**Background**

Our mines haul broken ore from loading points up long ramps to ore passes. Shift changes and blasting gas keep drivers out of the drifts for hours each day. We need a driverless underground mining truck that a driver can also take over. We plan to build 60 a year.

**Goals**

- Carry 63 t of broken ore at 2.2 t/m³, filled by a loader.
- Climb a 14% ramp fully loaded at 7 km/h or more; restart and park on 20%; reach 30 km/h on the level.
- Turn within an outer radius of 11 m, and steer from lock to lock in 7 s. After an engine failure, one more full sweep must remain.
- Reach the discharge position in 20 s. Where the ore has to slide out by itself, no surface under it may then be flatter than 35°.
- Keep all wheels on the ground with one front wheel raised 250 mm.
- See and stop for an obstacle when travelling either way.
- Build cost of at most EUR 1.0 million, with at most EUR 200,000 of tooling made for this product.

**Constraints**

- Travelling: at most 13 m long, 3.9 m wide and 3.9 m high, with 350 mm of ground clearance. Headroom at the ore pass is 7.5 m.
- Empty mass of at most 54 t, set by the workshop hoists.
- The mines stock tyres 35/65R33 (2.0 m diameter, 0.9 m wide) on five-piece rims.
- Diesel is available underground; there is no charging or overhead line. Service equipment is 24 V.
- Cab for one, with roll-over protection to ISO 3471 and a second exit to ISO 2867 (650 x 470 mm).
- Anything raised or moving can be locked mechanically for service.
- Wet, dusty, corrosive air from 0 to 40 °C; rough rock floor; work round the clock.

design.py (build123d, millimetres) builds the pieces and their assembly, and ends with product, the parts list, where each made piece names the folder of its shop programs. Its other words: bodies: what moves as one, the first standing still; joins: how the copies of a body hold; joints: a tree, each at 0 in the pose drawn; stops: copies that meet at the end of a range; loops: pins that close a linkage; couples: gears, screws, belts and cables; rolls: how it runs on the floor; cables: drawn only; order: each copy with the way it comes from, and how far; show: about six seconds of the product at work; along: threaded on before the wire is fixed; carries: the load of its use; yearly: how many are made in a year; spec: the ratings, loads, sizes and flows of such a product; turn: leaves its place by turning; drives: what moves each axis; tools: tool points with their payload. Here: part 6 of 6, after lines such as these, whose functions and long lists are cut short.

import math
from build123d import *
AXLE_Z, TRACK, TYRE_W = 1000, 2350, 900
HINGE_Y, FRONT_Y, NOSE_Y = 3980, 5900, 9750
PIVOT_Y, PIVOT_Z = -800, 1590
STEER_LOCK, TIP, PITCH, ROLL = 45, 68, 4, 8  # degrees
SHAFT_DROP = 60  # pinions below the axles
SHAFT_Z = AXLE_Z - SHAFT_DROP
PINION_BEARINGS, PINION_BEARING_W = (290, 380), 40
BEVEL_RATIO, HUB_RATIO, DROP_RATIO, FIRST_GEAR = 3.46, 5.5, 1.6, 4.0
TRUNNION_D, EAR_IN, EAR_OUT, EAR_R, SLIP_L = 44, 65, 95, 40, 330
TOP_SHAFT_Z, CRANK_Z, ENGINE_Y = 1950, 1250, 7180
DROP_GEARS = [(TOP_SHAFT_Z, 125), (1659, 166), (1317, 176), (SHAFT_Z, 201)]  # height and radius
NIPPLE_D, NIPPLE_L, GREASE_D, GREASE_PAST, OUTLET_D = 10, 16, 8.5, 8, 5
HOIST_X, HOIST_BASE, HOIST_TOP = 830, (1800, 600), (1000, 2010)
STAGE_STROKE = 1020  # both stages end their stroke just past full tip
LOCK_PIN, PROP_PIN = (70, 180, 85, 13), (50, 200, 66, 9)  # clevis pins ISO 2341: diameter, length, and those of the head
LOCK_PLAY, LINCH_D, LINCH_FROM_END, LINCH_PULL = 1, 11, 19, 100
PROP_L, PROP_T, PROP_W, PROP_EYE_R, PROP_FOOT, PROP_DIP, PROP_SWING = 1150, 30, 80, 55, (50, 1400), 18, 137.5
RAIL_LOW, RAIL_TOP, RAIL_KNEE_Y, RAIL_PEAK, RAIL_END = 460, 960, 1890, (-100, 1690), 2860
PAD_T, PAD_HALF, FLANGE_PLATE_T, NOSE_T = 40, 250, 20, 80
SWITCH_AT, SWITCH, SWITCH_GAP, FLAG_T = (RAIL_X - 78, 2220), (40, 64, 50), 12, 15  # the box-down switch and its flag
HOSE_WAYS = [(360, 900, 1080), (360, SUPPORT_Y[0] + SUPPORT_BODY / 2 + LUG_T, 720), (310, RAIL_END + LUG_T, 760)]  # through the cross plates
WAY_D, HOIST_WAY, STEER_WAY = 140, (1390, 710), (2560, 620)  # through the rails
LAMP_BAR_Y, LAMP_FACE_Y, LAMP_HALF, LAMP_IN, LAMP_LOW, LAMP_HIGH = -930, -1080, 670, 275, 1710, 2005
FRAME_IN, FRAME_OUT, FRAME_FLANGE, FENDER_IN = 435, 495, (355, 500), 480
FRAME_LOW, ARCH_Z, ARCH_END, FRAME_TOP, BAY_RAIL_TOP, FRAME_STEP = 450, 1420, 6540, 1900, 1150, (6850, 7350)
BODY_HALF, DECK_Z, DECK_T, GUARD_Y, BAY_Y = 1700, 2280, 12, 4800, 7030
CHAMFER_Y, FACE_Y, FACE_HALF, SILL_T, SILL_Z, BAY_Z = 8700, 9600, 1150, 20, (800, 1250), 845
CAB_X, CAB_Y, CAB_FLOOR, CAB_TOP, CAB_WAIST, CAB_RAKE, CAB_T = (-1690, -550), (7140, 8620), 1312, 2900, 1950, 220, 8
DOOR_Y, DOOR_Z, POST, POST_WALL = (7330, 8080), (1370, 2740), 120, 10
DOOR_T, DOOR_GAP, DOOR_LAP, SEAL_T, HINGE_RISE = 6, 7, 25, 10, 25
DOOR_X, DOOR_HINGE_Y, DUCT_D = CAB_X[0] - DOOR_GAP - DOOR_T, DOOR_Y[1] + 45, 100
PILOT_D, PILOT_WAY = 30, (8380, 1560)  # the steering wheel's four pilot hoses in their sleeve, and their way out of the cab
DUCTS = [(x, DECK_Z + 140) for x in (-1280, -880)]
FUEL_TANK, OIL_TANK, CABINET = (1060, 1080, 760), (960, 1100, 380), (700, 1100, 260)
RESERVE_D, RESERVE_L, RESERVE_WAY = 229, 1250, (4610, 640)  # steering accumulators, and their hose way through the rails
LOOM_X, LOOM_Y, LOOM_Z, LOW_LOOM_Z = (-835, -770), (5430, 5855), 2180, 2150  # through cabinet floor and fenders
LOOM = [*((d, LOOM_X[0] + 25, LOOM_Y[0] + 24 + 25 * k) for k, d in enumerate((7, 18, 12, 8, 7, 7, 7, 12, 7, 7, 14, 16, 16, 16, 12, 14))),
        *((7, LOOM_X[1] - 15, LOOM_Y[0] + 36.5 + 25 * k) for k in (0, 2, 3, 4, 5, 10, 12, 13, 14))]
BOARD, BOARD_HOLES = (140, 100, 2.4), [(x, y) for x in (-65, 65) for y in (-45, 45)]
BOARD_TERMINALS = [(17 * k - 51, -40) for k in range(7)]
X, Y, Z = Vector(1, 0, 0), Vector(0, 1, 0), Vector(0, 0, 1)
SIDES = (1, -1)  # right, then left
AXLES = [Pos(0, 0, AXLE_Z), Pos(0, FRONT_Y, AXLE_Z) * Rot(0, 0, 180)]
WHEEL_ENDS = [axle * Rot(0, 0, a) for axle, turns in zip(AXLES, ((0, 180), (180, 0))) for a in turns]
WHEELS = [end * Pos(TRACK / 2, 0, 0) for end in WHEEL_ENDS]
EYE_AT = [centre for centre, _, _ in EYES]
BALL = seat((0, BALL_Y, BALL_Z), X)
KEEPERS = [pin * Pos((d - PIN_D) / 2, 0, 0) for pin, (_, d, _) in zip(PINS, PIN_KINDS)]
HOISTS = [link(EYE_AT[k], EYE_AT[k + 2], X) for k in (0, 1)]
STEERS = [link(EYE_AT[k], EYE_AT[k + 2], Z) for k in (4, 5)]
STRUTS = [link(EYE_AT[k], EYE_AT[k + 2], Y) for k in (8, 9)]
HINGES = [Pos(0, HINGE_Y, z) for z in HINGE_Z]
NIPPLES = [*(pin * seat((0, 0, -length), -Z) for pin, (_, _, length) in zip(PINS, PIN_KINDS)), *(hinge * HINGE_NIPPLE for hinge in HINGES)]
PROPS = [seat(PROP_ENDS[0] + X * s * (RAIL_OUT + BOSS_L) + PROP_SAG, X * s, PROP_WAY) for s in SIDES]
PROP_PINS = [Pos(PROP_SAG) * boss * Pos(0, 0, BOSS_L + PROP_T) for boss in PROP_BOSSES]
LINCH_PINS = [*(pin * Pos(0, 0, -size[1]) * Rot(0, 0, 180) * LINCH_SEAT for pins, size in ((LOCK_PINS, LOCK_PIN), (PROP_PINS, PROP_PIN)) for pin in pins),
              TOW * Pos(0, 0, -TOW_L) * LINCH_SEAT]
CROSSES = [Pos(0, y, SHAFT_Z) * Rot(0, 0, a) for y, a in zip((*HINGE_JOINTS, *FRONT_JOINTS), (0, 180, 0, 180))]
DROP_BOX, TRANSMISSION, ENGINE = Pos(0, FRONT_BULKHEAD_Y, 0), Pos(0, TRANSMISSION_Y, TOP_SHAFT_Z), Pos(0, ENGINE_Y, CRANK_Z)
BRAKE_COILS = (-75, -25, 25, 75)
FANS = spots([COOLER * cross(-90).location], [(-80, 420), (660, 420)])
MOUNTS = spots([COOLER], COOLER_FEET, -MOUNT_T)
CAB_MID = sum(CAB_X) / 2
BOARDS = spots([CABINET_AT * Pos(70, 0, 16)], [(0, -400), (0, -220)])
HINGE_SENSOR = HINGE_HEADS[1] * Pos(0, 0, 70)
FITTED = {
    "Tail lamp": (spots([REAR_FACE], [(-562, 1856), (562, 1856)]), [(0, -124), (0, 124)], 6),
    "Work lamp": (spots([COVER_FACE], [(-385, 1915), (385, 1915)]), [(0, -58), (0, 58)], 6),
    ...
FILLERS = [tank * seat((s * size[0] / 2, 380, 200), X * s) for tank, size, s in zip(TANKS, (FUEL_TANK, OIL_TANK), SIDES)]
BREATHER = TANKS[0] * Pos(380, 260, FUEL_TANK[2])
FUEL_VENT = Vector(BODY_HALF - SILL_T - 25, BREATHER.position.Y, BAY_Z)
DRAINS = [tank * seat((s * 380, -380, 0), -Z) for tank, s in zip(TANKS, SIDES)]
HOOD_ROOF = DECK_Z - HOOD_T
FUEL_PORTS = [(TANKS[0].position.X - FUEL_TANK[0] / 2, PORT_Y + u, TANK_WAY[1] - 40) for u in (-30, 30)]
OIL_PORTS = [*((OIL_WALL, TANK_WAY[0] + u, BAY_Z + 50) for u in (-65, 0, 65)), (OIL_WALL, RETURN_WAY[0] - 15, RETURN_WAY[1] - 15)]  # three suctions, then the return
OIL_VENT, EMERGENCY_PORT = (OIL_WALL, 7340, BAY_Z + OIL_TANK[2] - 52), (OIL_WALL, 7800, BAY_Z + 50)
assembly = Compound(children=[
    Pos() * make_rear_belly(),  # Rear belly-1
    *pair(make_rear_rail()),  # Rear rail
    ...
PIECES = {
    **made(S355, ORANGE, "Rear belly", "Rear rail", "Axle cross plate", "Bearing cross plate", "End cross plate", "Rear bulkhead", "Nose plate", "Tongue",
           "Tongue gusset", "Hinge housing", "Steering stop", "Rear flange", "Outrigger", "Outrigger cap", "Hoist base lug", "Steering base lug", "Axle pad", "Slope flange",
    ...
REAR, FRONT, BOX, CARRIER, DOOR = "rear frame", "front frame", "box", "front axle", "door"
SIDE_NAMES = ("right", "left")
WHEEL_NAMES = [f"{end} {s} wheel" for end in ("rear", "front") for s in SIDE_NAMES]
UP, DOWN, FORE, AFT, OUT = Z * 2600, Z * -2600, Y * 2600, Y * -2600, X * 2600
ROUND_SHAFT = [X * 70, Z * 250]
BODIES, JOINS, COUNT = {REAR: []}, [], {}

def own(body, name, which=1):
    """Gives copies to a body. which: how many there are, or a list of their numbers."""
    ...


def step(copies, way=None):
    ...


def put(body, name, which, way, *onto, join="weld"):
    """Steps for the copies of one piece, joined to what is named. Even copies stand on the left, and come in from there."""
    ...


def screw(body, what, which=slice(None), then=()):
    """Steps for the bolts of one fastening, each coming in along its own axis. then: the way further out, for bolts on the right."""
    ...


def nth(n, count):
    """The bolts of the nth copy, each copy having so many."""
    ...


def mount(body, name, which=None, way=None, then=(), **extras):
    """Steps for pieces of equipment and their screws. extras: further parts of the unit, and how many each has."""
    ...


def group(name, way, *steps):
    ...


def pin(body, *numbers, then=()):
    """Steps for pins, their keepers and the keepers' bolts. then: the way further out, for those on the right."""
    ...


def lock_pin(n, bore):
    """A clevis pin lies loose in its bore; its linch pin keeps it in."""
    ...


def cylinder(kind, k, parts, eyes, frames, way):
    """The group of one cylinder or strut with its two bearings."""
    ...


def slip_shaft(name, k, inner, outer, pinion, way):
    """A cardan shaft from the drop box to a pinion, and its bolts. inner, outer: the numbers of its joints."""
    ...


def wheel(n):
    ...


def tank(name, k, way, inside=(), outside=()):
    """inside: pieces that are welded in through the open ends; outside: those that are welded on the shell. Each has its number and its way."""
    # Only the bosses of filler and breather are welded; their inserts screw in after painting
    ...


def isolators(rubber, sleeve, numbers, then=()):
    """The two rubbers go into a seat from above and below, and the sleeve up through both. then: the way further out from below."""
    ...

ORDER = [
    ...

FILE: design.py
    *step(own(REAR, "Support housing", [1]) + own("rear pinion", "Support shaft", [1]), UP),
    *step(own(REAR, "Support housing", [2]) + own("rear pinion", "Support shaft", [2]), [Y * -120, UP]),
    *screw(REAR, "Shaft support"),
    *put("rear pinion", "Long shaft", 2, UP), *screw("rear pinion", "Long shaft", then=ROUND_SHAFT),
    *slip_shaft("hinge shaft", 1, 2, 1, "rear pinion", [Z * 200, OUT]),
    *slip_shaft("front shaft", 2, 3, 4, "front pinion", UP),
    *mount(FRONT, "Main valve", then=[X * -200]), *mount(FRONT, "Accumulator", then=[X * -200]), *mount(FRONT, "Brake valve", then=[X * -200]),
    *mount(FRONT, "Return filter", then=[X * -200]), *mount(FRONT, "Steering accumulator"),
    *(s for n in range(1, len(MOUNTS) + 1) for s in step([own(FRONT, part, [n])[0] for part in ("Mount stud", "Rubber mount", "Mount core")], Z * 100)),
    *group("transmission", UP, step([*own(FRONT, "Transmission"), *own("converter", "Converter"), *own("drop input", "Planetary drum")]),
           isolators("Isolator", "Isolator sleeve", range(1, 5))),
    *group("power unit", UP,
           step(own(FRONT, "Engine") + own("crankshaft", "Crankshaft")),
           step([*own(FRONT, "Input gearbox"), *own("crankshaft", "Input gear"), *own("input idler", "Input idler"), *own("converter", "Input top gear")], AFT),
           screw(FRONT, "Input gearbox", then=[X * 400]), put(FRONT, "Pump", 3, AFT), screw(FRONT, "Pump"), mount(FRONT, "Cooling pump"),
           isolators("Isolator", "Isolator sleeve", range(5, 9))),
    *put(FRONT, "Isolator cap", 8, Z * 100), *screw(FRONT, "Isolator"),
    *group("cooler", UP, step([*own(FRONT, "Cooler"), *own("left fan", "Fan", [1]), *own("right fan", "Fan", [2])]),
           [{"put": put(FRONT, "Cooler seal", 1, None, "Cooler", join="glue")[0]["put"], "in_place": "wound"}]),
    *screw(FRONT, "Mount", slice(0, 4, 2), [Y * -200]), *screw(FRONT, "Mount", slice(1, 4, 2)),
    *(s for n, body in ((1, "drop input"), (2, "converter"))
      for s in (*step(own(body, "Short shaft", [n]) + own(body, "Short spline", [n]), UP), *screw(body, "Short shaft", nth(n, 8), ROUND_SHAFT))),
    *put(FRONT, "Belly guard", 1, DOWN), *screw(FRONT, "Belly guard"),

    # cylinders, tanks and equipment
    *(s for k in (0, 1) for s in cylinder("Steering", k, ("barrel", "rod"), (5, 7), (REAR, FRONT), OUT * SIDES[k])),
    *pin(REAR, 5, 6), *pin(FRONT, 7, 8),
    *put(FRONT, "Lock bar", 1, [Y * -200, -OUT], "Lock lug-1", "Lock lug-3", join="rests"), *lock_pin(1, "Lock lug-2"), *lock_pin(2, "Lock lug-4"),
    *(s for k in (0, 1) for s in cylinder("Hoist", k, ("barrel", "stage", "rod"), (1, 3), (REAR, BOX), Plane(HOISTS[k]).z_dir * 2600)),
    *pin(REAR, 1, 2),
    *mount(REAR, "Rest pad"), *mount(REAR, "Junction box", [1]), *mount(REAR, "Grease block"), *mount(REAR, "Tilt sensor", [1]),
    *mount(REAR, "Box switch", way=[Z * -50, X * -200, UP], then=[X * -200, UP]),
    *(s for n, aside in enumerate((160, 160, -200, 0)) for s in isolators("Cab isolator", "Cab sleeve", [n + 1], [X * aside + Y * 170, UP])),
    *tank("Fuel tank", 1, UP, outside=[("Breather", 1, UP)]),
    *tank("Oil tank", 2, -OUT, [("Oil baffle", 2, AFT), ("Oil baffle", 1, AFT), ("Oil baffle", 3, FORE), ("Suction cover", 1, AFT)], [("Cover flange", 1, -OUT)]),
    *mount(FRONT, "Tank cover"),
    *group("firewall", UP, put(FRONT, "Firewall", 1, None), put(FRONT, "Firewall side", 1, -OUT, "Firewall")), *screw(FRONT, "Firewall"),
    *mount(FRONT, "Emergency pump", way=[Y * 130, UP]),
    *mount(FRONT, "Air cleaner"), *mount(FRONT, "Exhaust filter"), *mount(FRONT, "Battery", way=UP, then=[UP]), *mount(FRONT, "Junction box", [3]), *mount(FRONT, "Main switch"), *mount(FRONT, "Stop button", [2, 3]),
    *group("cab", UP,
           put(FRONT, "Cab floor", 1, None),
           put(FRONT, "Cab post", 4, UP, "Cab floor"),
           put(FRONT, "Cab beam", 2, UP, ("Cab post-1", "Cab post-3"), ("Cab post-2", "Cab post-4")),
           put(FRONT, "Cab door side", 1, -OUT, "Cab floor", "Cab post-1", "Cab post-3"),
           put(FRONT, "Cab inner side", 1, OUT, "Cab floor", "Cab post-2", "Cab post-4"),
           put(FRONT, "Console", 1, FORE, "Cab door side", "Cab inner side"),
           put(FRONT, "Cab rear", 1, AFT, "Cab floor", "Cab door side", "Cab inner side"),
           put(FRONT, "Cab front", 1, FORE, "Cab floor", "Cab door side", "Cab inner side", "Console"),
           put(FRONT, "Cab roof", 1, UP, "Cab door side", "Cab inner side", "Cab rear", "Cab beam"),
           mount(FRONT, "Pedal", way=[Z * 100, Y * -500, -OUT], then=[Z * 200, Y * -500]),
           *(mount(FRONT, name, [k], [Z * 50, Y * -600, -OUT], [Z * 45, Y * -500]) for name, k in (("Tip lever", 1), ("Stop button", 4), ("Display", 1), ("Steering column", 1), ("Button panel", 1))),
           mount(FRONT, "Junction box", [2], -OUT), mount(FRONT, "Seat", way=[Z * 100, -OUT], then=[Z * 50]),
           mount(FRONT, "Door switch", way=[X * 100, Y * 200, -OUT], then=[X * -100, Y * 200]),
           group("door", [Y * 30, -OUT],
                 put(DOOR, "Door", 1, None),
                 put(DOOR, "Door flag", 1, OUT, "Door"),
                 *(step(own(FRONT, "Door hinge", [k]) + own(DOOR, "Hinge leaf", [k]), [Y * 100, -OUT]) for k in (1, 2)),
                 put(DOOR, "Door seal", 1, OUT, "Door", join="glue"),
                 step(own(DOOR, "Door latch") + own("door latch", "Door handle"), [Y * 57, -OUT]), screw(DOOR, "Door latch"),
                 put(DOOR, "Side glass", 1, -OUT, "Door", join="glue")),
           screw(FRONT, "Door hinge"),
           put(FRONT, "Windscreen", 1, FORE, "Cab front", join="glue"),
           put(FRONT, "Rear glass", 1, AFT, "Cab rear", join="glue"),
           step([*own(FRONT, "Escape rubber"), *own(FRONT, "Escape glass"), *own(FRONT, "Escape strip")], OUT),
           put(FRONT, "Quarter glass", 2, OUT, ("Cab inner side-1", "Cab door side-1"), join="glue"),
           mount(FRONT, "Antenna"), mount(FRONT, "Beacon")),
    *screw(FRONT, "Cab"), *mount(FRONT, "Oil breather", way=[Y * 4, -OUT], then=[Z * -60, OUT]),
    *group("cabinet", UP,
           put(FRONT, "Cabinet tray", 1, None),
           put(FRONT, "Cabinet end", 2, UP, "Cabinet tray"),
           put(FRONT, "Cabinet rim", 1, UP, "Cabinet tray", "Cabinet end"),
           put(FRONT, "Cabinet skid", 2, DOWN, "Cabinet tray"),
           mount(FRONT, "Controller"), mount(FRONT, "Navigation computer"), mount(FRONT, "Terminal rail"), mount(FRONT, "Fuse box"),
           put(FRONT, "Loom seal", 1, DOWN, "Cabinet tray", join="glue"),
           put(FRONT, "Standoff", 8, UP), put(FRONT, "Stop board", 2, UP), put(FRONT, "Board screw", 8, UP),
           put(FRONT, "Cabinet gasket", 1, UP, "Cabinet rim", join="glue"), put(FRONT, "Cabinet lid", 1, UP), screw(FRONT, "Cabinet lid")),
    *screw(FRONT, "Cabinet"),
    *mount(FRONT, "Air conditioner"), *mount(FRONT, "Extinguisher"), *mount(FRONT, "Grease pump"),
    *group("hood", UP,
           put(FRONT, "Engine hood", 1, None),
           put(FRONT, "Hood end", 1, AFT, "Engine hood"),
           put(FRONT, "Hood rib", 1, DOWN, "Engine hood", "Hood end"),
           put(FRONT, "Hood bearer", 1, FORE, "Engine hood", "Hood rib"),
           put(FRONT, "Nose hood", 1, FORE, "Engine hood"),
           put(FRONT, "Duct wall", 1, DOWN, "Nose hood"),
           put(FRONT, "Right corner panel", 1, OUT, "Engine hood", "Nose hood", "Duct wall"),
           put(FRONT, "Hood cheek", 1, -OUT, "Engine hood", "Nose hood", "Duct wall"),
           put(FRONT, "Battery hood", 1, -OUT, "Hood cheek"),
           put(FRONT, "Left corner panel", 1, -OUT, "Battery hood"),
           put(FRONT, "Hatch", 2, UP), screw(FRONT, "Hatch"), put(FRONT, "Battery lid", 1, UP), screw(FRONT, "Battery lid"),
           put(FRONT, "Filter cover", 1, OUT), screw(FRONT, "Filter cover")),
    *screw(FRONT, "Hood end"), *screw(FRONT, "Hood"),
    *mount(FRONT, "Head lamp", Head_lens=1), *mount(FRONT, "Camera", [2]), *mount(FRONT, "Scanner", [2], Scanner_window=1),
    *put(FRONT, "Centre cover", 1, UP), *screw(FRONT, "Centre cover"),

    *group("box", UP,
           put(BOX, "Rear floor", 1, None),
           put(BOX, "Floor wing", 2, OUT, "Rear floor"),
           put(BOX, "Front floor", 1, DOWN, "Rear floor"),
           put(BOX, "Trough wall", 2, UP, "Rear floor"),
           put(BOX, "Well front", 2, [Y * -60, OUT], "Trough wall", "Front floor"),
           put(BOX, "Well roof", 2, OUT / 5 + DOWN, "Trough wall", "Floor wing", "Well front"),
           put(BOX, "Lower side", 2, OUT, "Front floor", "Well front"),
           put(BOX, "Deflector", 2, UP, "Front floor", "Lower side", "Trough wall"),
           put(BOX, "Well cap", 2, UP, "Well front", "Deflector"),
           put(BOX, "Bow", 1, FORE, "Front floor"),
           put(BOX, "Lower corner", 2, FORE, "Bow", "Lower side"),
           put(BOX, "Box side", 2, OUT, "Well roof", "Lower side"),
           put(BOX, "Upper corner", 2, FORE, "Box side", "Lower corner"),
           put(BOX, "Head wall", 1, FORE, "Bow", "Upper corner"),
           put(BOX, "Tail beam", 1, AFT, "Rear floor", "Floor wing", "Box side"),
           put(BOX, "Ramp", 1, UP, "Box side", "Well roof", "Trough wall", "Rear floor", "Tail beam"),
           put(BOX, "Side rim", 2, UP, "Box side"),
           put(BOX, "Corner rim", 2, UP, "Upper corner", "Side rim"),
           put(BOX, "Head rim", 1, UP, "Head wall", "Corner rim"),
           put(BOX, "Rim strap", 2, UP, "Box side"),
           put(BOX, "Lifting ear", 2, UP, "Side rim"),
           put(BOX, "Pivot lug", 4, DOWN, "Rear floor"),
           put(BOX, "Hoist rib", 2, DOWN, "Well roof", "Trough wall"),
           put(BOX, "Outer hoist lug", 2, DOWN, "Well roof", "Well front", "Hoist rib"),
           put(BOX, "Inner hoist lug", 2, DOWN, "Well roof", "Well front", "Hoist rib"),
           put(BOX, "Runner", 2, DOWN, "Front floor"),
           put(BOX, "Box flag", 1, DOWN, "Front floor"),
           put(BOX, "Bow rib", 2, FORE, "Bow"),
           put(BOX, "Tie lug", 2, DOWN, "Floor wing"),
           put(BOX, "Roof boss", 2, DOWN, "Well roof"),
           put(BOX, "Lamp bar", 1, AFT, "Pivot lug"),
           put(BOX, "Right lamp housing", 1, AFT, "Lamp bar"),
           put(BOX, "Left lamp housing", 1, AFT, "Lamp bar"),
           put(BOX, "Lamp visor", 4, AFT, "Lamp bar", ("Right lamp housing-1", "Left lamp housing-1")),
           put(BOX, "Scanner guard", 1, AFT, "Lamp bar"),
           put(BOX, "Camera guard", 1, AFT, "Lamp bar"),
           put(BOX, "Reflector", 1, AFT, "Tail beam", join="glue"),
           screw(BOX, "Tail vent"), put(BOX, "Right lamp cover", 1, AFT), put(BOX, "Left lamp cover", 1, AFT), screw(BOX, "Lamp cover"),
           mount(BOX, "Tilt sensor", [2], [Y * 10, -OUT], [OUT]),
           mount(BOX, "Tail lamp", Red_lens=1, Amber_lens=1), mount(BOX, "Work lamp", Work_lens=4), mount(BOX, "Reversing alarm"), mount(BOX, "Stop button", [1]),
           mount(BOX, "Camera", [1], DOWN), mount(BOX, "Scanner", [1], Scanner_window=1), mount(BOX, "Radio", then=[X * 50], Radio_cap=2)),
    *pin(BOX, 15, 16, 3, 4),
    *(s for n in range(4) for s in wheel(n)),
]
JOINS += [["Input gear-1", "Crankshaft-1", "press"],
          ["Nose race-1", "Ball housing-1", "press"], ["Escape rubber-1", "Cab inner side-1", "snap"], ["Escape strip-1", "Escape rubber-1", "press"],
          *([f"Hinge leaf-{k}", "Door-1", "weld"] for k in (1, 2))]


def joint(name, kind, on, at, axis, span=None, moves=None, **more):
    return {"name": name, "type": kind, "on": on, "moves": moves or name, "at": list(at), "axis": list(axis), **({"range": span} if span else {}), **more}


def cardan(name, first, second, slip):
    a, b = (place.position for place in (first, second))
    return [joint(f"{name} first cross", "hinge", "drop output", a, X), joint(f"{name} sleeve", "hinge", f"{name} first cross", a, Z),
            joint(f"{name} spline", "slide", f"{name} sleeve", (a + b) / 2, (b - a).normalized(), slip), joint(f"{name} second cross", "hinge", f"{name} spline", b, Z)]


def rams(k):
    s, hoist, steer, strut = SIDE_NAMES[k], *(Plane(places[k]) for places in (HOISTS, STEERS, STRUTS))
    return [joint(f"{s} hoist barrel", "hinge", REAR, hoist.origin, X, [-3, 12]),
            joint(f"{s} hoist stage", "slide", f"{s} hoist barrel", hoist.origin, hoist.z_dir, [-10, STAGE_STROKE]),
            joint(f"{s} hoist rod", "slide", f"{s} hoist stage", hoist.origin, hoist.z_dir, [-10, STAGE_STROKE]),
            joint(f"{s} steering barrel", "hinge", REAR, steer.origin, Z, [-8, 8]),
            joint(f"{s} steering rod", "slide", f"{s} steering barrel", steer.origin, steer.z_dir, [-400, 380]),
            joint(f"{s} strut barrel", "ball", FRONT, strut.origin, Y, {"tilt": [-4, 4], "lean": [-4, 4], "turn": [-12, 12]}),
            # A strut is held by the gas in its accumulator, and springs
            joint(f"{s} strut rod", "slide", f"{s} strut barrel", strut.origin, strut.z_dir, [-145, 145], holds_by=[f"Strut barrel-{k + 1}", f"Strut rod-{k + 1}"])]


def prop(k):
    """With the box up: pull the linch pin, draw the stow pin, and swing the prop up against the box."""
    name, clip, pin_place = f"{SIDE_NAMES[k]} prop", Plane(LINCH_PINS[k + 4]), Plane(PROP_PINS[k + 2])
    unclipped, drawn = {f"{name} clip": LINCH_PULL}, PROP_PIN[1] + 20
    return [joint(f"{name} clip", "slide", f"{name} pin", clip.origin, clip.z_dir, [0, LINCH_PULL], comes_out=True, holds_by="hand"),
            joint(f"{name} pin", "slide", REAR, pin_place.origin, pin_place.z_dir, [0, drawn], comes_out=True, holds_by="hand", after=unclipped),
            joint(name, "hinge", REAR, PROPS[k].position, X, [0, PROP_SWING], holds_by="hand", after={"tip": TIP, **unclipped, f"{name} pin": drawn})]


def geared(follows, drive, ratio, follower, driver):
    return {"follows": follows, "drive": drive, "ratio": ratio, "between": [follower, driver], "unit": True}


PAYLOAD_KG, ENGINE_NM, STALL_RATIO, DRIVE_LOSS = 63000, 3260, 1.8, 0.9
DRIVE_NM = round(ENGINE_NM * FIRST_GEAR * DROP_RATIO * DRIVE_LOSS)
TRAVEL = 360 * BEVEL_RATIO * HUB_RATIO / (math.tau * AXLE_Z)  # degrees of the drive shaft for each mm
LEVEL = {"suspension.tilt": 0, "suspension.turn": 0}


def cable(d, colour, *way):
    """A cable along the corners given, bent at four diameters. A name says which body carries the corners after it;
    the corner just before a new name is a free bight, the slack for that joint."""
    corners = []
    for item, following in zip(way, (*way[1:], None)):
        if isinstance(item, str):
            body = item
        else:
            corners.append((None if isinstance(following, str) else body, Vector(item)))
    runs = [b - a for (_, a), (_, b) in zip(corners, corners[1:])]
    through = [(*corners[0], runs[0])]
    for k, ((body, corner), before, after) in enumerate(zip(corners[1:], runs, runs[1:])):
        room = min(before.length * (0.48 if k else 0.95), after.length * (0.48 if k < len(runs) - 2 else 0.95))
        back = min(max(4 * d * math.tan(math.radians(before.get_angle(after)) / 2), d), room)
        through += [(body, corner - before.normalized() * back, before), (body, corner + after.normalized() * back, after)]
    through.append((*corners[-1], runs[-1]))
    return {"d": d, "finish": f"{colour} rubber", "through": [[body, [round(v, 1) for v in p], [round(v, 3) for v in run.normalized()]] for body, p, run in through if body]}


def into(name, k, back=60, aside=0):
    """The last two corners of a lead that comes through the wall behind a piece of equipment."""
    return [(FITTED[name][0][k] * Pos(0, aside, z)).position for z in (-back, 0)]


def controller(k, y):
    return FITTED["Controller"][0][k].position + Vector(0, y, 54)


def fuse(x, y):
    return FITTED["Fuse box"][0][0].position + Vector(x, y, 60)


def computer(x):
    return FITTED["Navigation computer"][0][0].position + Vector(x, -120, 130)


def terminal(board, k):
    return (BOARDS[board] * Pos(*BOARD_TERMINALS[k], BOARD[2] + 14)).position


def rail(k):
    return FITTED["Terminal rail"][0][0].position + Vector(0, 15 * k - 90, 54)


def loom(k, colour, start, *way, lane=None, z=LOOM_Z):
    """From a plug in the cabinet down through its floor, in through the fender to a lane beside the transmission, and on."""
    (d, x, y), top = LOOM[k], DECK_Z + (195 if start.X < -1000 or start.Z > DECK_Z + 140 else 140) + 17 * (k % 3)
    return cable(d, colour, FRONT, start, (start.X, start.Y, top), (x, y, top), (x, y, z), *([(lane, y, z)] if lane else []), *way)


def brake_lead(coil, k, colour, start):
    lane, y = -420 + 14 * coil, FITTED["Brake valve"][0][0].position.Y + BRAKE_COILS[coil]
    return loom(k, colour, start, (lane, y + 50, LOW_LOOM_Z), (-335, y, 2060), (-335, y, 1750), lane=lane, z=LOW_LOOM_Z)


def jumper(a, b, top):
    return cable(8, "black", FRONT, a, (a.X, a.Y, DECK_Z + top), (b.X, b.Y, DECK_Z + top), b)


def over_hinge(s, column, row):
    """Through a window of the front bulkhead, in a bight past the steering axis, and through the rear bulkhead."""
    x, z = s * (40 + 60 * column), 1220 + 55 * row
    return [(s * (310 + 50 * column), 4540, z), (s * (310 + 50 * column), 4320, z), (x / 2, 4200, z), REAR, (x, 3640, z), (x, 3440, z)]


def along_rail(s, column, row, plates):
    """Through the hose ways of so many cross plates of the rear frame."""
    dx, dz = 38 * column - 19, 30 * row - 44
    return [(s * (x + dx), y + dy, z + dz) for x, y, z in HOSE_WAYS[::-1][:plates] for dy in (80, -130)]


def valve_hose(d, s, row, plates, *end):
    """From the main valve to a cylinder on the rear frame."""
    x, z = 335 + 25 * s, 1430 + 55 * row
    return cable(d, "black", FRONT, (x, 4835, z), (x, 4740, z), *over_hinge(1, (s + 1) // 2, row), (s * 170, 3230, 1060 + 50 * row), *along_rail(s, 0, row, plates), *end)


def steering_hose(k, row, along):
    s, barrel, (y, z) = SIDES[k], Plane(STEERS[k]), (v - 20 + 40 * row for v in STEER_WAY)
    pipe, port = [barrel.origin + barrel.z_dir * 440 - Z * 170] * row, barrel.origin + barrel.z_dir * along
    return valve_hose(26, s, row, 1, (s * 300, y, z), (s * 640, y, z - 10), f"{SIDE_NAMES[k]} steering barrel", *pipe, port - Z * 200, port - Z * 85)


def hoist_hose(k, d, row, along):
    """The thick hose raises, the thin one runs up the barrel and lowers."""
    s, barrel, (y, z) = SIDES[k], Plane(HOISTS[k]), HOIST_WAY
    y, z, behind, port = y + 60 - 25 * row, z - 100 + 42 * row, X.cross(barrel.z_dir), barrel.origin + barrel.z_dir * along
    pipe = [barrel.origin + barrel.z_dir * 480 + behind * 170, port + behind * 170] * (row - 2)
    return valve_hose(d, s, row, 2, (s * 290, y, z), (s * HOIST_X, y, z), f"{SIDE_NAMES[k]} hoist barrel", *pipe, port + behind * 105)


def reserve_hose(s):
    """From a steering accumulator in through the rail, and up to the main valve."""
    (y, z), port = RESERVE_WAY, (355 + 50 * s, 4890 + 35 * s)
    return cable(32, "black", FRONT, (s * (FRAME_OUT + RESERVE_D / 2 - 35), y, z), (330, y + 20 * s, z), (345 + 35 * s, y + 50 + 25 * s, 1000), (*port, 1130), (*port, 1390))


def rear_brake_hose(s):
    row = (s + 1) // 2
    return cable(16, "blue", FRONT, (-370, 4870, 1570 + 50 * row), (-370, 4720 - 40 * row, 1570 + 50 * row), *over_hinge(-1, 1, row), *along_rail(-1, 1, row, 3),
                 *([(-300, 730, 1120), (330, 730, 1120)] if row else []), (s * 340, 300, AXLE_Z), (s * 740, 300, AXLE_Z))


def front_brake_hose(s):
    return cable(16, "blue", FRONT, (-305, 5000 + 40 * s, 1600), (-200, 5000 + 40 * s, 1600), (s * 270, 5170, 1440), (s * 300, 5440, 850), CARRIER,
                 (s * 310, FRONT_Y - 300, AXLE_Z), (s * 740, FRONT_Y - 300, AXLE_Z))


def brake_port(s, end, high):
    """The last two corners of a cooling hose at a brake: in low, out high."""
    y, z = (295, AXLE_Z + 50) if high else (290, AXLE_Z - 90)
    y = FRONT_Y - y if end == CARRIER else y
    return [(s * 290, y, z), (s * 740, y, z)]


def rear_cooling(row, *end):
    """Past the drop box, over the hinge and along the right rail."""
    z = 1220 + 55 * row
    return [(-205, 5150, z), (-205, 4790, z), (-310, 4690, z), *over_hinge(-1, 0, row), (110, 3230, 1010 + 140 * row), *along_rail(1, 1, 2 * row, 3), *end]


def lamp_bar_lead(s, k, colour, name, copy):
    """From the rear junction box, in a bight past the box pivot, to a lamp or sensor."""
    x, y, housed = s * (245 + 14 * k), -680 + 18 * k, name not in ("Camera", "Scanner", "Radio")
    way = s * (275 + 20 * k) if housed else x
    inside = [(way, LAMP_BAR_Y + 50, 1800), (way, LAMP_BAR_Y - 50, 1800)] if housed else []
    return cable(7, colour, REAR, (-140 + 40 * s, y, 1539), (-140 + 40 * s, y, 1495), (x, y, 1495), (x, -790, 1495), (x, -860, 1600), BOX,
                 (way, LAMP_BAR_Y + 50, 1730), *inside, *into(name, copy, 50 + 10 * (name == "Scanner")))


def under_struts(x, z=1360):
    """Along the arch of the front rails and under the strut plates."""
    return [(x, 5500, 1480), (x, 6130, 1480), (x, 6290, z), (x, 6560, z)]


def roof_lead(k, name, copy):
    return cable(7, "black", FRONT, (-620, 7690 + 20 * k, 1631), (-620, 7690 + 20 * k, 1800 + 20 * k), (-620, 7280 + 20 * k, 1800 + 20 * k), (-620, 7280 + 20 * k, 2810 + 20 * k), *into(name, copy, 90 - 20 * k))


def console_lead(k, name, copy):
    return cable(7, "black", FRONT, (-620, 7795, 1500 + 25 * k), (-620, 7950, 1500 + 25 * k), (-720, 8100, 1500 + 25 * k), *into(name, copy, 400 - 25 * k))


def nose_lead(k, name, copy):
    x, y, goal = -860 + 24 * k, 9510 - 20 * k, FITTED[name][0][copy].position
    return cable(7, "black", FRONT, (x, y, BAY_Z + 120), (x, y, 1215), (goal.X, y, 1215), *into(name, copy, goal.Y - y))


# Supply: two batteries in series and the alternator give 24 V, 150 A. Battery minus, cabinet return and the frame's strap meet on the engine block.
#   starter, 600 A for seconds: batteries, main switch with fuse 500 A, cable 16 (95 mm2)
#   emergency steering pump, 250 A for a minute: the same fuse, cable 14 (50 mm2), return by the frame. Stop board 1 feeds its contactor (0.5 A)
#     through its pressure switch: it starts when the main pumps fail, and any stop cuts it
#   fuse box, 100 A: main switch with fuse 125 A, feed and return 14 (50 mm2); a way each for the three controllers (25, 25 and 40 A),
#     the navigation computer (7.5 A), the air conditioner (30 A) and stop board 1 (10 A). Between controllers and computer runs only CAN
#   controller 1, 20 A: CAN and steering pilots of the main valve, rear service brake, hinge sensor, grease pump (4 A), rear loom
#   controller 2, 20 A: front service brake, engine controller (10 A), transmission valves and speed sensor (5 A), height sensors of the struts
#   controller 3, 30 A: cab loom, front loom
#   rear junction box, 15 A: tail and reversing lamps, alarm, stop button, box switch, tilt sensors; scanner, camera and radio by Ethernet
#   cab junction box, 15 A: pedals, tip lever, display, button panel, stop button, door switch, beacon, antennas
#   front junction box, 15 A: head lamps (4 x 2 A); scanner and camera by Ethernet
# Stops: the terminal rail puts the contacts in series in loops A and B of each board. A board that has dropped stays off until its reset is pressed anew.
#   stop board 1: four stop buttons, reset by the key; it feeds the engine's run input, the hoist pilots, the emergency pump's contactor and stop board 2
#   stop board 2: door switch and park button, reset by the release button or, in driverless running, by a start order through controller 2;
#     it feeds the front and rear release solenoids and the drive enable of controller 2
# Brakes: springs apply them. While a release solenoid has current, the proportional solenoid of its circuit meters the release pressure, from pedal or computer.
# Steering outlasts a stop. The wheel pilots the main valve by oil and needs no current; in driverless running controller 1 steers until the truck stands.
#   Two accumulators of 32 L behind a check valve give 21 L between 21.5 and 8 MPa, lock to lock (20.4 L) at full speed, and the emergency pump refills them.
#   The main valve bleeds them down a minute after the truck has come to rest with its engine off.
# Oil, 21.5 MPa, 175 L/min a pump: pumps 1 and 2 feed the main valve (steering, hoist, differential lock), pump 3 the brake valve with its accumulators
#   and the fan motors; the cooling pump sends 60 L/min through the brakes of each axle. All returns through the cooler and the filter, 650 L/min at most.
# Plugs, hose ends and the clamps that hold each run every 500 are not drawn
CABLES = [
    cable(16, "red", FRONT, (-750, 8835, 1078), (-750, 8835, 1200), (-910, 8835, 1200), (-910, 8835, 1078)),
    cable(16, "black", FRONT, (-610, 8835, 1078), (-610, 8835, 1220), (-220, 8835, 1220), (-220, 8680, 1220)),
    cable(16, "red", FRONT, (-1050, 8835, 1078), (-1050, 8835, 1200), *into("Main switch", 0, 160, 20)),
    cable(16, "red", FRONT, *into("Main switch", 0, 200)[::-1], (-1000, 8880, 1300), (-380, 8860, 1300), (-380, 7850, 1340), (-320, 7700, 1350)),
    cable(12, "red", FRONT, (-310, 8420, 1560), (-330, 8250, 1460), (-330, 7850, 1420), (-310, 7700, 1410)),
    cable(14, "black", FRONT, (-250, 8300, 1250), (-420, 8300, 1250), (-420, 8300, BAY_RAIL_TOP + FLANGE_PLATE_T)),
    loom(10, "red", fuse(70, 70), (-375, 7150, LOOM_Z), (-375, 7500, 1560), (-410, 8830, 1440), (-1000, 8920, 1340), *into("Main switch", 0, 120, -20), lane=-375),
    loom(15, "black", fuse(20, 70), (-350, 7150, LOOM_Z), (-330, 7500, 1700), (-190, 7500, 1650), lane=-350, z=LOOM_Z + 15),
    cable(14, "red", FRONT, *((FITTED["Main switch"][0][0] * Pos(-20, 0, z)).position for z in (0, -130)), (-1330, 8900, 1120), (-1330, 8900, 1015)),
    cable(14, "black", FRONT, (-1255, 8900, 940), (-1170, 8900, 940), (-1170, 8900, BAY_Z)),

    # in the cabinet: supply, CAN and the stop boards
    *(jumper(fuse(-40 - 20 * k, 70), controller(k, -70) - X * (40 + 20 * k), 130 + 15 * k) for k in range(3)),
    jumper(fuse(-20, 70), computer(-90) + Y * 100, 255),
    jumper(fuse(80, -40), terminal(0, 0), 130),
    *(jumper(controller(k, 70) - X * 15, controller(k + 1, -70) - X * 15, 130) for k in (0, 1)),
    jumper(controller(2, 60), computer(0) + Y * 220, 220),
    *(jumper(rail(3 * (1 - board) + k), terminal(board, k + 1), 106 + 12 * (1 - board) + 4 * k) for board in (0, 1) for k in range(3)),
    jumper(terminal(0, 6), terminal(1, 0), 95),
    jumper(terminal(1, 6), controller(1, -80) + X * 80, 130),
    *(jumper(rail(k), controller(n, y) + X * 60, 180) for k, n, y in ((6, 0, 60), (11, 1, 70), (12, 2, 30))),

    loom(0, "black", controller(0, -70), (-470, 4700, LOOM_Z), (-100, 4400, 2210), (0, 4100, 2240), REAR, (0, HINGE_Y, 2040), (HINGE_SENSOR * Pos(0, 0, 54)).position, lane=-470),
    loom(1, "black", rail(7), (-440, 4900, LOOM_Z), (-330, 4620, 2100), (-330, 4620, 1500), *over_hinge(-1, 1, 2), *along_rail(-1, 1, 2, 3),
         (-330, 400, 1330), (60, -400, 1540), (60, -660, 1560), (-45, -660, 1600), lane=-440),
    loom(16, "blue", computer(40), (-455, 4820, LOW_LOOM_Z), (-335, 4590, 2070), (-335, 4590, 1500), *over_hinge(-1, 1, 3), *along_rail(-1, 1, 3, 3),
         (-330, 400, 1355), (60, -400, 1565), (60, -660, 1590), (-45, -660, 1630), lane=-455, z=LOW_LOOM_Z),
    loom(2, "black", controller(0, -10), (-410, 5080, LOOM_Z), (340, 5080, LOOM_Z), (340, 5080, 1670), lane=-410),
    loom(24, "yellow", terminal(0, 5) + Y * 4, (-440, 7090, LOW_LOOM_Z - 20), (-440, 7460, 1460), (-455, 8700, 1355), (-560, 8790, 1280), (-1130, 8790, 1280), (-1260, 9020, 1000),
         (-1330, 9020, 940), (-1330, 8955, 940), lane=-440, z=LOW_LOOM_Z - 20),
    loom(17, "yellow", terminal(0, 5) - Y * 4, (-440, 4880, LOW_LOOM_Z), (340, 4880, LOW_LOOM_Z), (340, 4880, 1670), lane=-440, z=LOW_LOOM_Z),
    *(brake_lead(coil, *lead) for coil, lead in enumerate(((3, "yellow", terminal(1, 4)), (18, "black", controller(0, -40)),
                                                           (19, "yellow", terminal(1, 5)), (20, "black", controller(1, -85))))),
    loom(4, "yellow", rail(8), (-1500, 5400, 2230), (-1500, GUARD_Y + 50, 2230), *into("Stop button", 2, 70), z=2230),
    loom(5, "yellow", rail(9), (-200, 5580, 2280), (200, 5580, 2280), (400, 5580, LOOM_Z), (700, 5580, LOOM_Z), (1500, GUARD_Y + 50, 2230), *into("Stop button", 1, 70), lane=-340),

    loom(6, "black", controller(0, 20), (-200, 5605, 2280), (200, 5605, 2280), (400, 5605, LOOM_Z), (850, 5605, LOOM_Z), *into("Grease pump", 0, 70, 10), lane=-340),
    loom(7, "black", controller(1, -60), (-180, 5629, 2130), lane=-230),
    loom(8, "black", controller(1, -30), (-200, 5770, 2280), (200, 5770, 2280), (345, 6280, 2100), (345, 6280, 1500), (345, 6200, 1300), "right strut barrel", (330, 6260, 1200), (330, 6310, 1200), lane=-330),
    loom(9, "black", controller(1, 0), (-345, 6280, 2100), (-345, 6280, 1500), (-345, 6200, 1300), "left strut barrel", (-330, 6260, 1200), (-330, 6310, 1200), lane=-350),
    loom(11, "black", controller(1, 40), (-400, 7200, LOOM_Z), (-400, 7900, 1660), (-245, 7900, 1660), lane=-400),
    loom(21, "yellow", terminal(0, 4), (-400, 7180, LOW_LOOM_Z), (-400, 7850, 1650), (-245, 7850, 1650), lane=-400, z=LOW_LOOM_Z),
    loom(12, "black", controller(2, -30), (-425, 7120, LOOM_Z), (-425, 7500, 1500), (-440, 8720, 1400), (-545, 8830, 1250), (-545, 9450, 920), (-705, 9450, 920), lane=-425),
    loom(22, "blue", computer(70), (-425, 7105, LOW_LOOM_Z), (-425, 7480, 1478), (-440, 8715, 1378), (-545, 8825, 1228), (-545, 9420, 905), (-705, 9420, 905), lane=-425, z=LOW_LOOM_Z),
    loom(13, "black", rail(10), (-455, 7200, LOOM_Z), *into("Junction box", 1, 100, -4), lane=-455),
    loom(23, "blue", computer(100), (-455, 7180, LOW_LOOM_Z), *into("Junction box", 1, 100, 8), lane=-455, z=LOW_LOOM_Z),
    loom(14, "black", fuse(45, 70), *into("Air conditioner", 0, 65), z=2215),

    cable(7, "black", REAR, (-235, -640, 1660), (-312, -640, 1660)),
    cable(7, "black", REAR, (-45, -660, 1660), (85, -660, 1620), (85, -660, 1550), (85, -400, 1550), (330, 400, 1360), *along_rail(1, 1, 3, 3)[:1:-1],
          (340, 2150, 790), (*SWITCH_AT, 790), (*SWITCH_AT, RAIL_TOP - SWITCH[2])),
    *(lamp_bar_lead(-1, k, *lead) for k, lead in enumerate((("blue", "Camera", 0), ("blue", "Reversing alarm", 0), ("black", "Work lamp", 0), ("black", "Tail lamp", 0), ("black", "Tilt sensor", 1)))),
    *(lamp_bar_lead(1, k, *lead) for k, lead in enumerate((("blue", "Scanner", 0), ("blue", "Radio", 0), ("grey", "Work lamp", 1), ("yellow", "Stop button", 0), ("grey", "Tail lamp", 1)))),
    cable(7, "yellow", REAR, (-75, -660, 1539), (-75, -660, 1506), (130, -700, 1506), (175, -790, 1506), (228, -860, 1586), BOX, (228, -960, 1670), (195, -1110, 1690), (195, -1110, 1742)),
    cable(7, "black", BOX, (-27, -1115, 2060), (-27, -1115, 2090), (195, -1110, 2090), (195, -1110, 2058)),
    *(roof_lead(k, *lead) for k, lead in enumerate((("Antenna", 0), ("Beacon", 0), ("Antenna", 1)))),
    *(console_lead(k, *lead) for k, lead in enumerate((("Tip lever", 0), ("Display", 0), ("Stop button", 3), ("Button panel", 0)))),
    cable(7, "yellow", FRONT, (-620, 7605, 1500), (-620, 7300, 1500), (-1520, 7300, 1500), (-1600, 7312, 1560), (-1652, 7312, 1560)),
    cable(7, "black", FRONT, (-620, 7795, 1478), (-680, 7960, 1478), (-720, 8340, 1340), (CAB_MID, 8340, 1340)),
    cable(7, "black", FRONT, (CAB_MID - 80, 8340, 1340), (CAB_MID - 220, 8340, 1340)),
    *(nose_lead(k, *lead) for k, lead in enumerate((("Head lamp", 1), ("Head lamp", 0), ("Camera", 1), ("Scanner", 1), ("Head lamp", 2), ("Head lamp", 3)))),

    # suction, pressure and return
    cable(60, "black", FRONT, OIL_PORTS[0], (-255, 7385, 935), (-330, 6880, 1080), (-240, 6880, 1558)),
    cable(60, "black", FRONT, OIL_PORTS[1], (-275, 7450, 895), (-180, 7100, 880), (240, 6880, 920), (240, 6880, 1558)),
    cable(60, "black", FRONT, OIL_PORTS[2], (-240, 7510, 890), (-210, 7190, 780), (0, 6800, 800), (0, 6790, 1158)),
    cable(32, "black", FRONT, (50, 6790, 1158), (50, 6790, 1050), (0, 6590, 1050), (0, 6590, 1170)),
    cable(26, "black", FRONT, EMERGENCY_PORT, (-555, 7820, 895), (-555, 7950, 1040), (-555, 8480, 1040), (-1330, 8490, 940), (-1330, 8625, 940)),
    cable(16, "black", FRONT, (-1275, 8670, 940), (-1210, 8670, 940), (-1210, 8530, 940), (-560, 8500, 975), (-560, 8335, 975), (-400, 8335, 975), (-400, 8150, 1080),
          (-400, 6900, 1090), (-70, 6700, 1360), *under_struts(-70)[::-1], (0, 5400, 1560), (250, 5250, 1640), (220, 5030, 1580), (285, 5030, 1580)),
    cable(32, "black", FRONT, (-240, 6760, 1558), (-240, 6760, 1360), *under_struts(-130)[::-1], (-60, 5380, 1500), (320, 5300, 1580), (320, 5125, 1580)),
    cable(32, "black", FRONT, (240, 6760, 1558), (240, 6760, 1360), *under_struts(180)[::-1], (380, 5280, 1510), (380, 5125, 1510)),
    cable(22, "black", FRONT, (-85, 6780, 1230), (-190, 6780, 1230), *under_struts(-190)[::-1], (-360, 5250, 1600), (-360, 5090, 1600)),
    cable(26, "black", FRONT, (85, 6780, 1230), (330, 6780, 1230), (330, 7200, 1060), (330, 8850, 1060), (330, 8950, 1270), (330, 9110, 1270)),
    cable(22, "black", FRONT, (-305, 4920, 1660), (-150, 4920, 1660), (150, 4920, 1500), (285, 4920, 1500)),
    cable(50, "black", FRONT, (320, 5125, 1430), (300, 5300, 1440), *under_struts(110, 1340), (330, 6940, 1340), (385, 7250, 1000), (280, 7700, 990), (260, 8800, 990), (230, 8900, 1290), (230, 9110, 1290)),
    cable(60, "black", FRONT, (-330, 9110, 1290), (-290, 8920, 1290), (-335, 8830, 1010), (-335, 8730, 980)),
    cable(60, "black", FRONT, (-335, 8550, 980), (-270, 8285, 925), OIL_PORTS[3]),
    cable(24, "black", FRONT, OIL_VENT, (-527, 7340, 1173), (-527, 7300, 1560), (-520, 7078, 1560), (-1455, 7082, 1560)),
    *(cable(32, "black", FRONT, (300, y, TOP_SHAFT_Z + 50), (x, y, TOP_SHAFT_Z + 50), (x, 6900, TOP_SHAFT_Z + 50), (x, 7400, 1550), (x, 8700, 1290), (x, 9110, 1290)) for x, y in ((420, 6330), (455, 6230))),
    cable(10, "black", FRONT, (320, 4930, 1390), (320, 4930, 1150), (160, 4850, 1070), (160, 4735, 1070)),
    *(reserve_hose(s) for s in SIDES),
    cable(PILOT_D, "black", FRONT, *into("Steering column", 0, 1900 - PILOT_WAY[1])[::-1], (-700, *PILOT_WAY), (-410, *PILOT_WAY), (-490, 8000, 1680), (-490, 7400, 1750),
          (-455, 7050, 1900), (-455, 6750, 2080), (-455, 5300, 2080), (-250, 4930, 2110), (315, 4930, 2110), (315, 4930, 1610)),
    *(steering_hose(k, row, along) for k in (0, 1) for row, along in enumerate((200, 1170))),
    *(hoist_hose(k, *hose) for k in (0, 1) for hose in ((32, 2, 260), (16, 3, 1160))),
    *(hose(s) for hose in (rear_brake_hose, front_brake_hose) for s in SIDES),
    cable(26, "grey", FRONT, (-38, 6600, 1230), (-100, 6560, 1260), (-15, 6480, 1360), *under_struts(-15)[2:0:-1], (-15, 5420, 1480), (-15, 5340, 1330), *rear_cooling(0, *brake_port(1, REAR, False))),
    cable(26, "grey", REAR, *brake_port(1, REAR, True)[::-1], (250, 330, 1190), (-250, 330, 1190), *brake_port(-1, REAR, False)),
    cable(26, "grey", FRONT, (380, 5030, 1390), (380, 5030, 1275), (150, 5230, 1275), *rear_cooling(1, (330, 690, 1170), (-300, 690, 1170), *brake_port(-1, REAR, True))),
    cable(26, "grey", FRONT, (38, 6600, 1230), (100, 6560, 1260), (40, 6480, 1360), *under_struts(40)[2:0:-1], (40, 5420, 1480), (250, 5010, 1200), (180, 5000, 960), CARRIER, *brake_port(1, CARRIER, False)),
    cable(26, "grey", CARRIER, *brake_port(1, CARRIER, True)[::-1], (220, 5590, 1180), (-220, 5590, 1180), *brake_port(-1, CARRIER, False)),
    cable(26, "grey", FRONT, (310, 5080, 1390), (310, 5080, 1300), (-90, 4960, 1200), (-220, 4950, 1000), CARRIER, *brake_port(-1, CARRIER, True)),
    *(cable(16, "black", FRONT, (-335, y, 1540), (-335, goal, 1385)) for y, goal in ((4900, 4830), (5030, 5030))),
    *(cable(16, "black", FRONT, (s * 335, 6175, 1680), (s * 300, 6280, 1640), (s * 280, 6200, 1400), f"{name} strut barrel", (s * 290, 6200, 1290), (s * 290, 6320, 1290)) for s, name in zip(SIDES, SIDE_NAMES)),

    *(cable(14, "black", FRONT, port, (400, port[1], 920), (400, y, 1100), (295, y, 1150), (295, y, 1270)) for port, y in zip(FUEL_PORTS, (7730, 7860))),
    cable(24, "black", FRONT, (BREATHER * Pos(48, 0, 33)).position, FUEL_VENT + Z * (FUEL_TANK[2] + 33), FUEL_VENT - Z * 20),
    cable(60, "black", FRONT, (100, 8680, 1900), (220, 8850, 1920), (250, 9110, 1940)),
    cable(60, "black", FRONT, (170, 8680, 1460), (220, 8850, 1460), (290, 9110, 1420)),
    cable(150, "black", FRONT, (680, 7380, 1940), (390, 7660, 1890), (390, 7990, 1890)),
    cable(70, "blue", FRONT, (410, 8045, 2010), (480, 8250, 2160), (420, 8850, 2060), (380, 9110, 1940)),
    cable(70, "blue", FRONT, (-400, 9110, 1950), (-380, 8850, 1950), (-255, 8580, 1890)),
    cable(130, "grey", FRONT, (410, 8370, 1890), (520, 8650, 1880), (1035, 8650, 1860)),
    *(cable(DUCT_D, "grey", FRONT, (x, 6930, z), (x, CAB_Y[0] + CAB_T, z)) for x, z in DUCTS),
    cable(8, "black", FRONT, *into("Grease pump", 0, 90, -10)[::-1], (700, 5480, LOOM_Z), (450, 5480, LOOM_Z), (340, 4620, 2100), (340, 4620, 1500), *over_hinge(1, 0.5, 3.3), (215, 3230, 1250), *along_rail(1, 1, 1, 3),
          (330, 400, 1330), (210, -400, 1540), (210, -640, 1560), (312, -640, 1600)),
    cable(6, "grey", REAR, (350, -690, 1610), (310, -740, 1610), (310, PIVOT_Y, PIVOT_Z), BOX, (355, PIVOT_Y, PIVOT_Z), (NIPPLES[14] * Pos(0, 0, NIPPLE_L)).position),
    cable(6, "grey", REAR, (330, -690, 1640), (330, -730, 1640), (-300, -730, 1610), (-320, PIVOT_Y, PIVOT_Z), BOX, (-355, PIVOT_Y, PIVOT_Z), (NIPPLES[15] * Pos(0, 0, NIPPLE_L)).position),
    *(cable(12, "red", FRONT, *into("Extinguisher", k, 60)[::-1], (585 + 30 * k, 6850, LOOM_Z), (585 + 30 * k, 7500 + 700 * k, LOOM_Z), (585 + 30 * k, 7500 + 700 * k, HOOD_ROOF)) for k in (0, 1)),
]

product = {
    "name": "Underground articulated dump truck, 63 t",
    "yearly": 60,
    "pieces": PIECES,
    "bodies": BODIES,
    "joins": JOINS,
    "joints": [
        joint("steer", "hinge", REAR, HINGES[0].position, Z, [-STEER_LOCK, STEER_LOCK], FRONT),
        joint("tip", "hinge", REAR, (0, PIVOT_Y, PIVOT_Z), X, [0, TIP], BOX),
        joint("drive", "hinge", FRONT, DROP_BOX.position + Z * SHAFT_Z, Y, moves="drop output", after=LEVEL),
        joint("suspension", "ball", FRONT, BALL.position, Y, {"tilt": [-PITCH, PITCH], "lean": [-PITCH, PITCH], "turn": [-ROLL, ROLL]}, CARRIER),
        joint("cross rod", "ball", FRONT, EYE_AT[13], Y, {"tilt": [-5, 5], "lean": [-5, 5], "turn": [-16, 16]}),
        *(joint(name, "hinge", (REAR, CARRIER)[n // 2], WHEELS[n].position, -X) for n, name in enumerate(WHEEL_NAMES)),
        *(joint(f"{end} differential", "hinge", frame, place.position, -X) for end, frame, place in zip(("rear", "front"), (REAR, CARRIER), AXLES)),
        joint("rear pinion", "hinge", REAR, AXLES[0].position - Z * SHAFT_DROP, Y),
        *cardan("hinge shaft", CROSSES[1], CROSSES[0], [-60, 10]),
        *cardan("front shaft", CROSSES[2], CROSSES[3], [-35, 60]),
        joint("front shaft yoke", "hinge", "front shaft second cross", CROSSES[3].position, X, moves="front pinion"),
        *(joint(name, "hinge", FRONT, DROP_BOX.position + Z * z, Y) for name, (z, _) in zip(("drop input", "upper drop idler", "lower drop idler"), DROP_GEARS)),
        joint("converter", "hinge", FRONT, TRANSMISSION.position, Y),
        joint("input idler", "hinge", FRONT, (0, ENGINE_Y, (TOP_SHAFT_Z + CRANK_Z) / 2), Y),
        joint("crankshaft", "hinge", FRONT, ENGINE.position, Y),
        *(joint(f"{s} fan", "hinge", FRONT, place.position, Y) for s, place in zip(SIDE_NAMES[::-1], FANS)),
        *rams(0), *rams(1), *prop(0), *prop(1),
        joint("door", "hinge", FRONT, (CAB_X[0] - HINGE_RISE, DOOR_HINGE_Y, DOOR_Z[0]), -Z, [0, 90], after={"door latch": 90}, holds_by=["Door handle-1", "Cab door side-1"]),
        joint("door latch", "hinge", DOOR, FITTED["Door latch"][0][0].position, -X, [0, 90], holds_by=["Door latch-1", "Door handle-1"]),
    ],
    "loops": [
        *({"between": [f"{s} hoist rod", BOX], "at": list(EYE_AT[2 + k]), "axis": list(X)} for k, s in enumerate(SIDE_NAMES)),
        *({"between": [f"{s} steering rod", FRONT], "at": list(EYE_AT[6 + k]), "axis": list(Z)} for k, s in enumerate(SIDE_NAMES)),
        *({"between": [f"{s} strut rod", CARRIER], "type": "ball", "at": list(EYE_AT[10 + k]), "axis": list(Y)} for k, s in enumerate(SIDE_NAMES)),
        {"between": ["cross rod", CARRIER], "type": "ball", "at": list(EYE_AT[12]), "axis": list(Y)},
        *({"between": ["hinge shaft second cross", "rear pinion"], "at": list(CROSSES[0].position + X * s * (EAR_IN + EAR_OUT) / 2), "axis": list(X)} for s in SIDES),
        *({"between": ["front pinion", CARRIER], "at": list((AXLES[1] * Pos(0, y + PINION_BEARING_W / 2, -SHAFT_DROP)).position), "axis": list(Y)} for y in PINION_BEARINGS),
    ],
    "couples": [
        geared("lower drop idler", "drive", -DROP_GEARS[3][1] / DROP_GEARS[2][1], "Lower idler-1", "Drop output-1"),
        geared("upper drop idler", "lower drop idler", -DROP_GEARS[2][1] / DROP_GEARS[1][1], "Upper idler-1", "Lower idler-1"),
        geared("drop input", "upper drop idler", -DROP_GEARS[1][1] / DROP_GEARS[0][1], "Drop input-1", "Upper idler-1"),
        geared("converter", "drop input", FIRST_GEAR, "Converter-1", "Planetary drum-1"),
        geared("input idler", "converter", -1, "Input idler-1", "Input top gear-1"),
        geared("crankshaft", "input idler", -1, "Input gear-1", "Input idler-1"),
        geared("rear differential", "rear pinion", 1 / BEVEL_RATIO, "Differential-1", "Pinion-1"),
        # The front pinion turns with the drive shaft, but for the few degrees that the axle's roll adds
        geared("front differential", "drive", 1 / BEVEL_RATIO, "Differential-2", "Pinion-2"),
        *(geared(name, name.split()[0] + " differential", 1 / HUB_RATIO, f"Planet-{3 * n + 1}", f"Half shaft-{n + 1}") for n, name in enumerate(WHEEL_NAMES)),
    ],
    "stops": [{"joint": "tip", "at": 0, "between": ["Runner-1", "Rest pad-1"]}, {"joint": "door", "at": 90, "between": ["Hinge leaf-1", "Door hinge-1"]},
              *({"joint": f"{s} prop", "at": 0, "between": [f"Box prop-{k + 1}", f"Prop rest-{k + 1}"]} for k, s in enumerate(SIDE_NAMES))],
    "rolls": {"along": list(Y), "wheels": [[name, f"Tyre-{n + 1}"] for n, name in enumerate(WHEEL_NAMES)], "driven_by": WHEEL_NAMES[0]},
    "drives": [
        # The torque is that of first gear and the speed that of sixth; the brakes are in the hubs
        {"joint": "drive", "by": ["Engine-1", "Crankshaft-1"], "rated": DRIVE_NM, "peak": round(DRIVE_NM * STALL_RATIO), "speed": 10600, "brake": True},
        # Steering and hoist each work with both their cylinders; the hoist's brake is its load-holding valves
        {"joint": "steer", "by": ["Steering barrel-1", "Steering rod-1"], "rated": 210000, "peak": 295000, "speed": 15},
        {"joint": "tip", "by": ["Hoist barrel-1", "Hoist stage-1"], "rated": 1720000, "peak": 1900000, "speed": 3.9, "brake": True},
        *({"joint": f"{s} fan", "by": ["Cooler-1", f"Fan-{k}"], "rated": 60, "peak": 80, "speed": 14400} for k, s in ((1, "left"), (2, "right"))),
    ],
    "tools": [{"on": "Front floor-1", "at": [0, 1450, 2500], "payload_kg": PAYLOAD_KG}],
    "carries": [{"on": ["Rear floor-1", "Front floor-1"], "newtons": round(9.81 * PAYLOAD_KG)}],
    "cables": CABLES,
    "order": ORDER,
    "show": [
        {"move": {"drive": 1200 * TRAVEL, "left fan": 720, "right fan": 720, "steer": 0, **LEVEL}, "seconds": 1.5},
        {"move": {"steer": 40, **LEVEL}, "seconds": 1.2},
        {"move": {"steer": 0, **LEVEL}, "seconds": 1},
        {"move": {"tip": TIP}, "seconds": 1.8},
        {"move": {"tip": 0}, "seconds": 1.2},
    ],
    "spec": {"grams": 48000000, "size": [11600, 3480, 3460], "volts": 24},
}
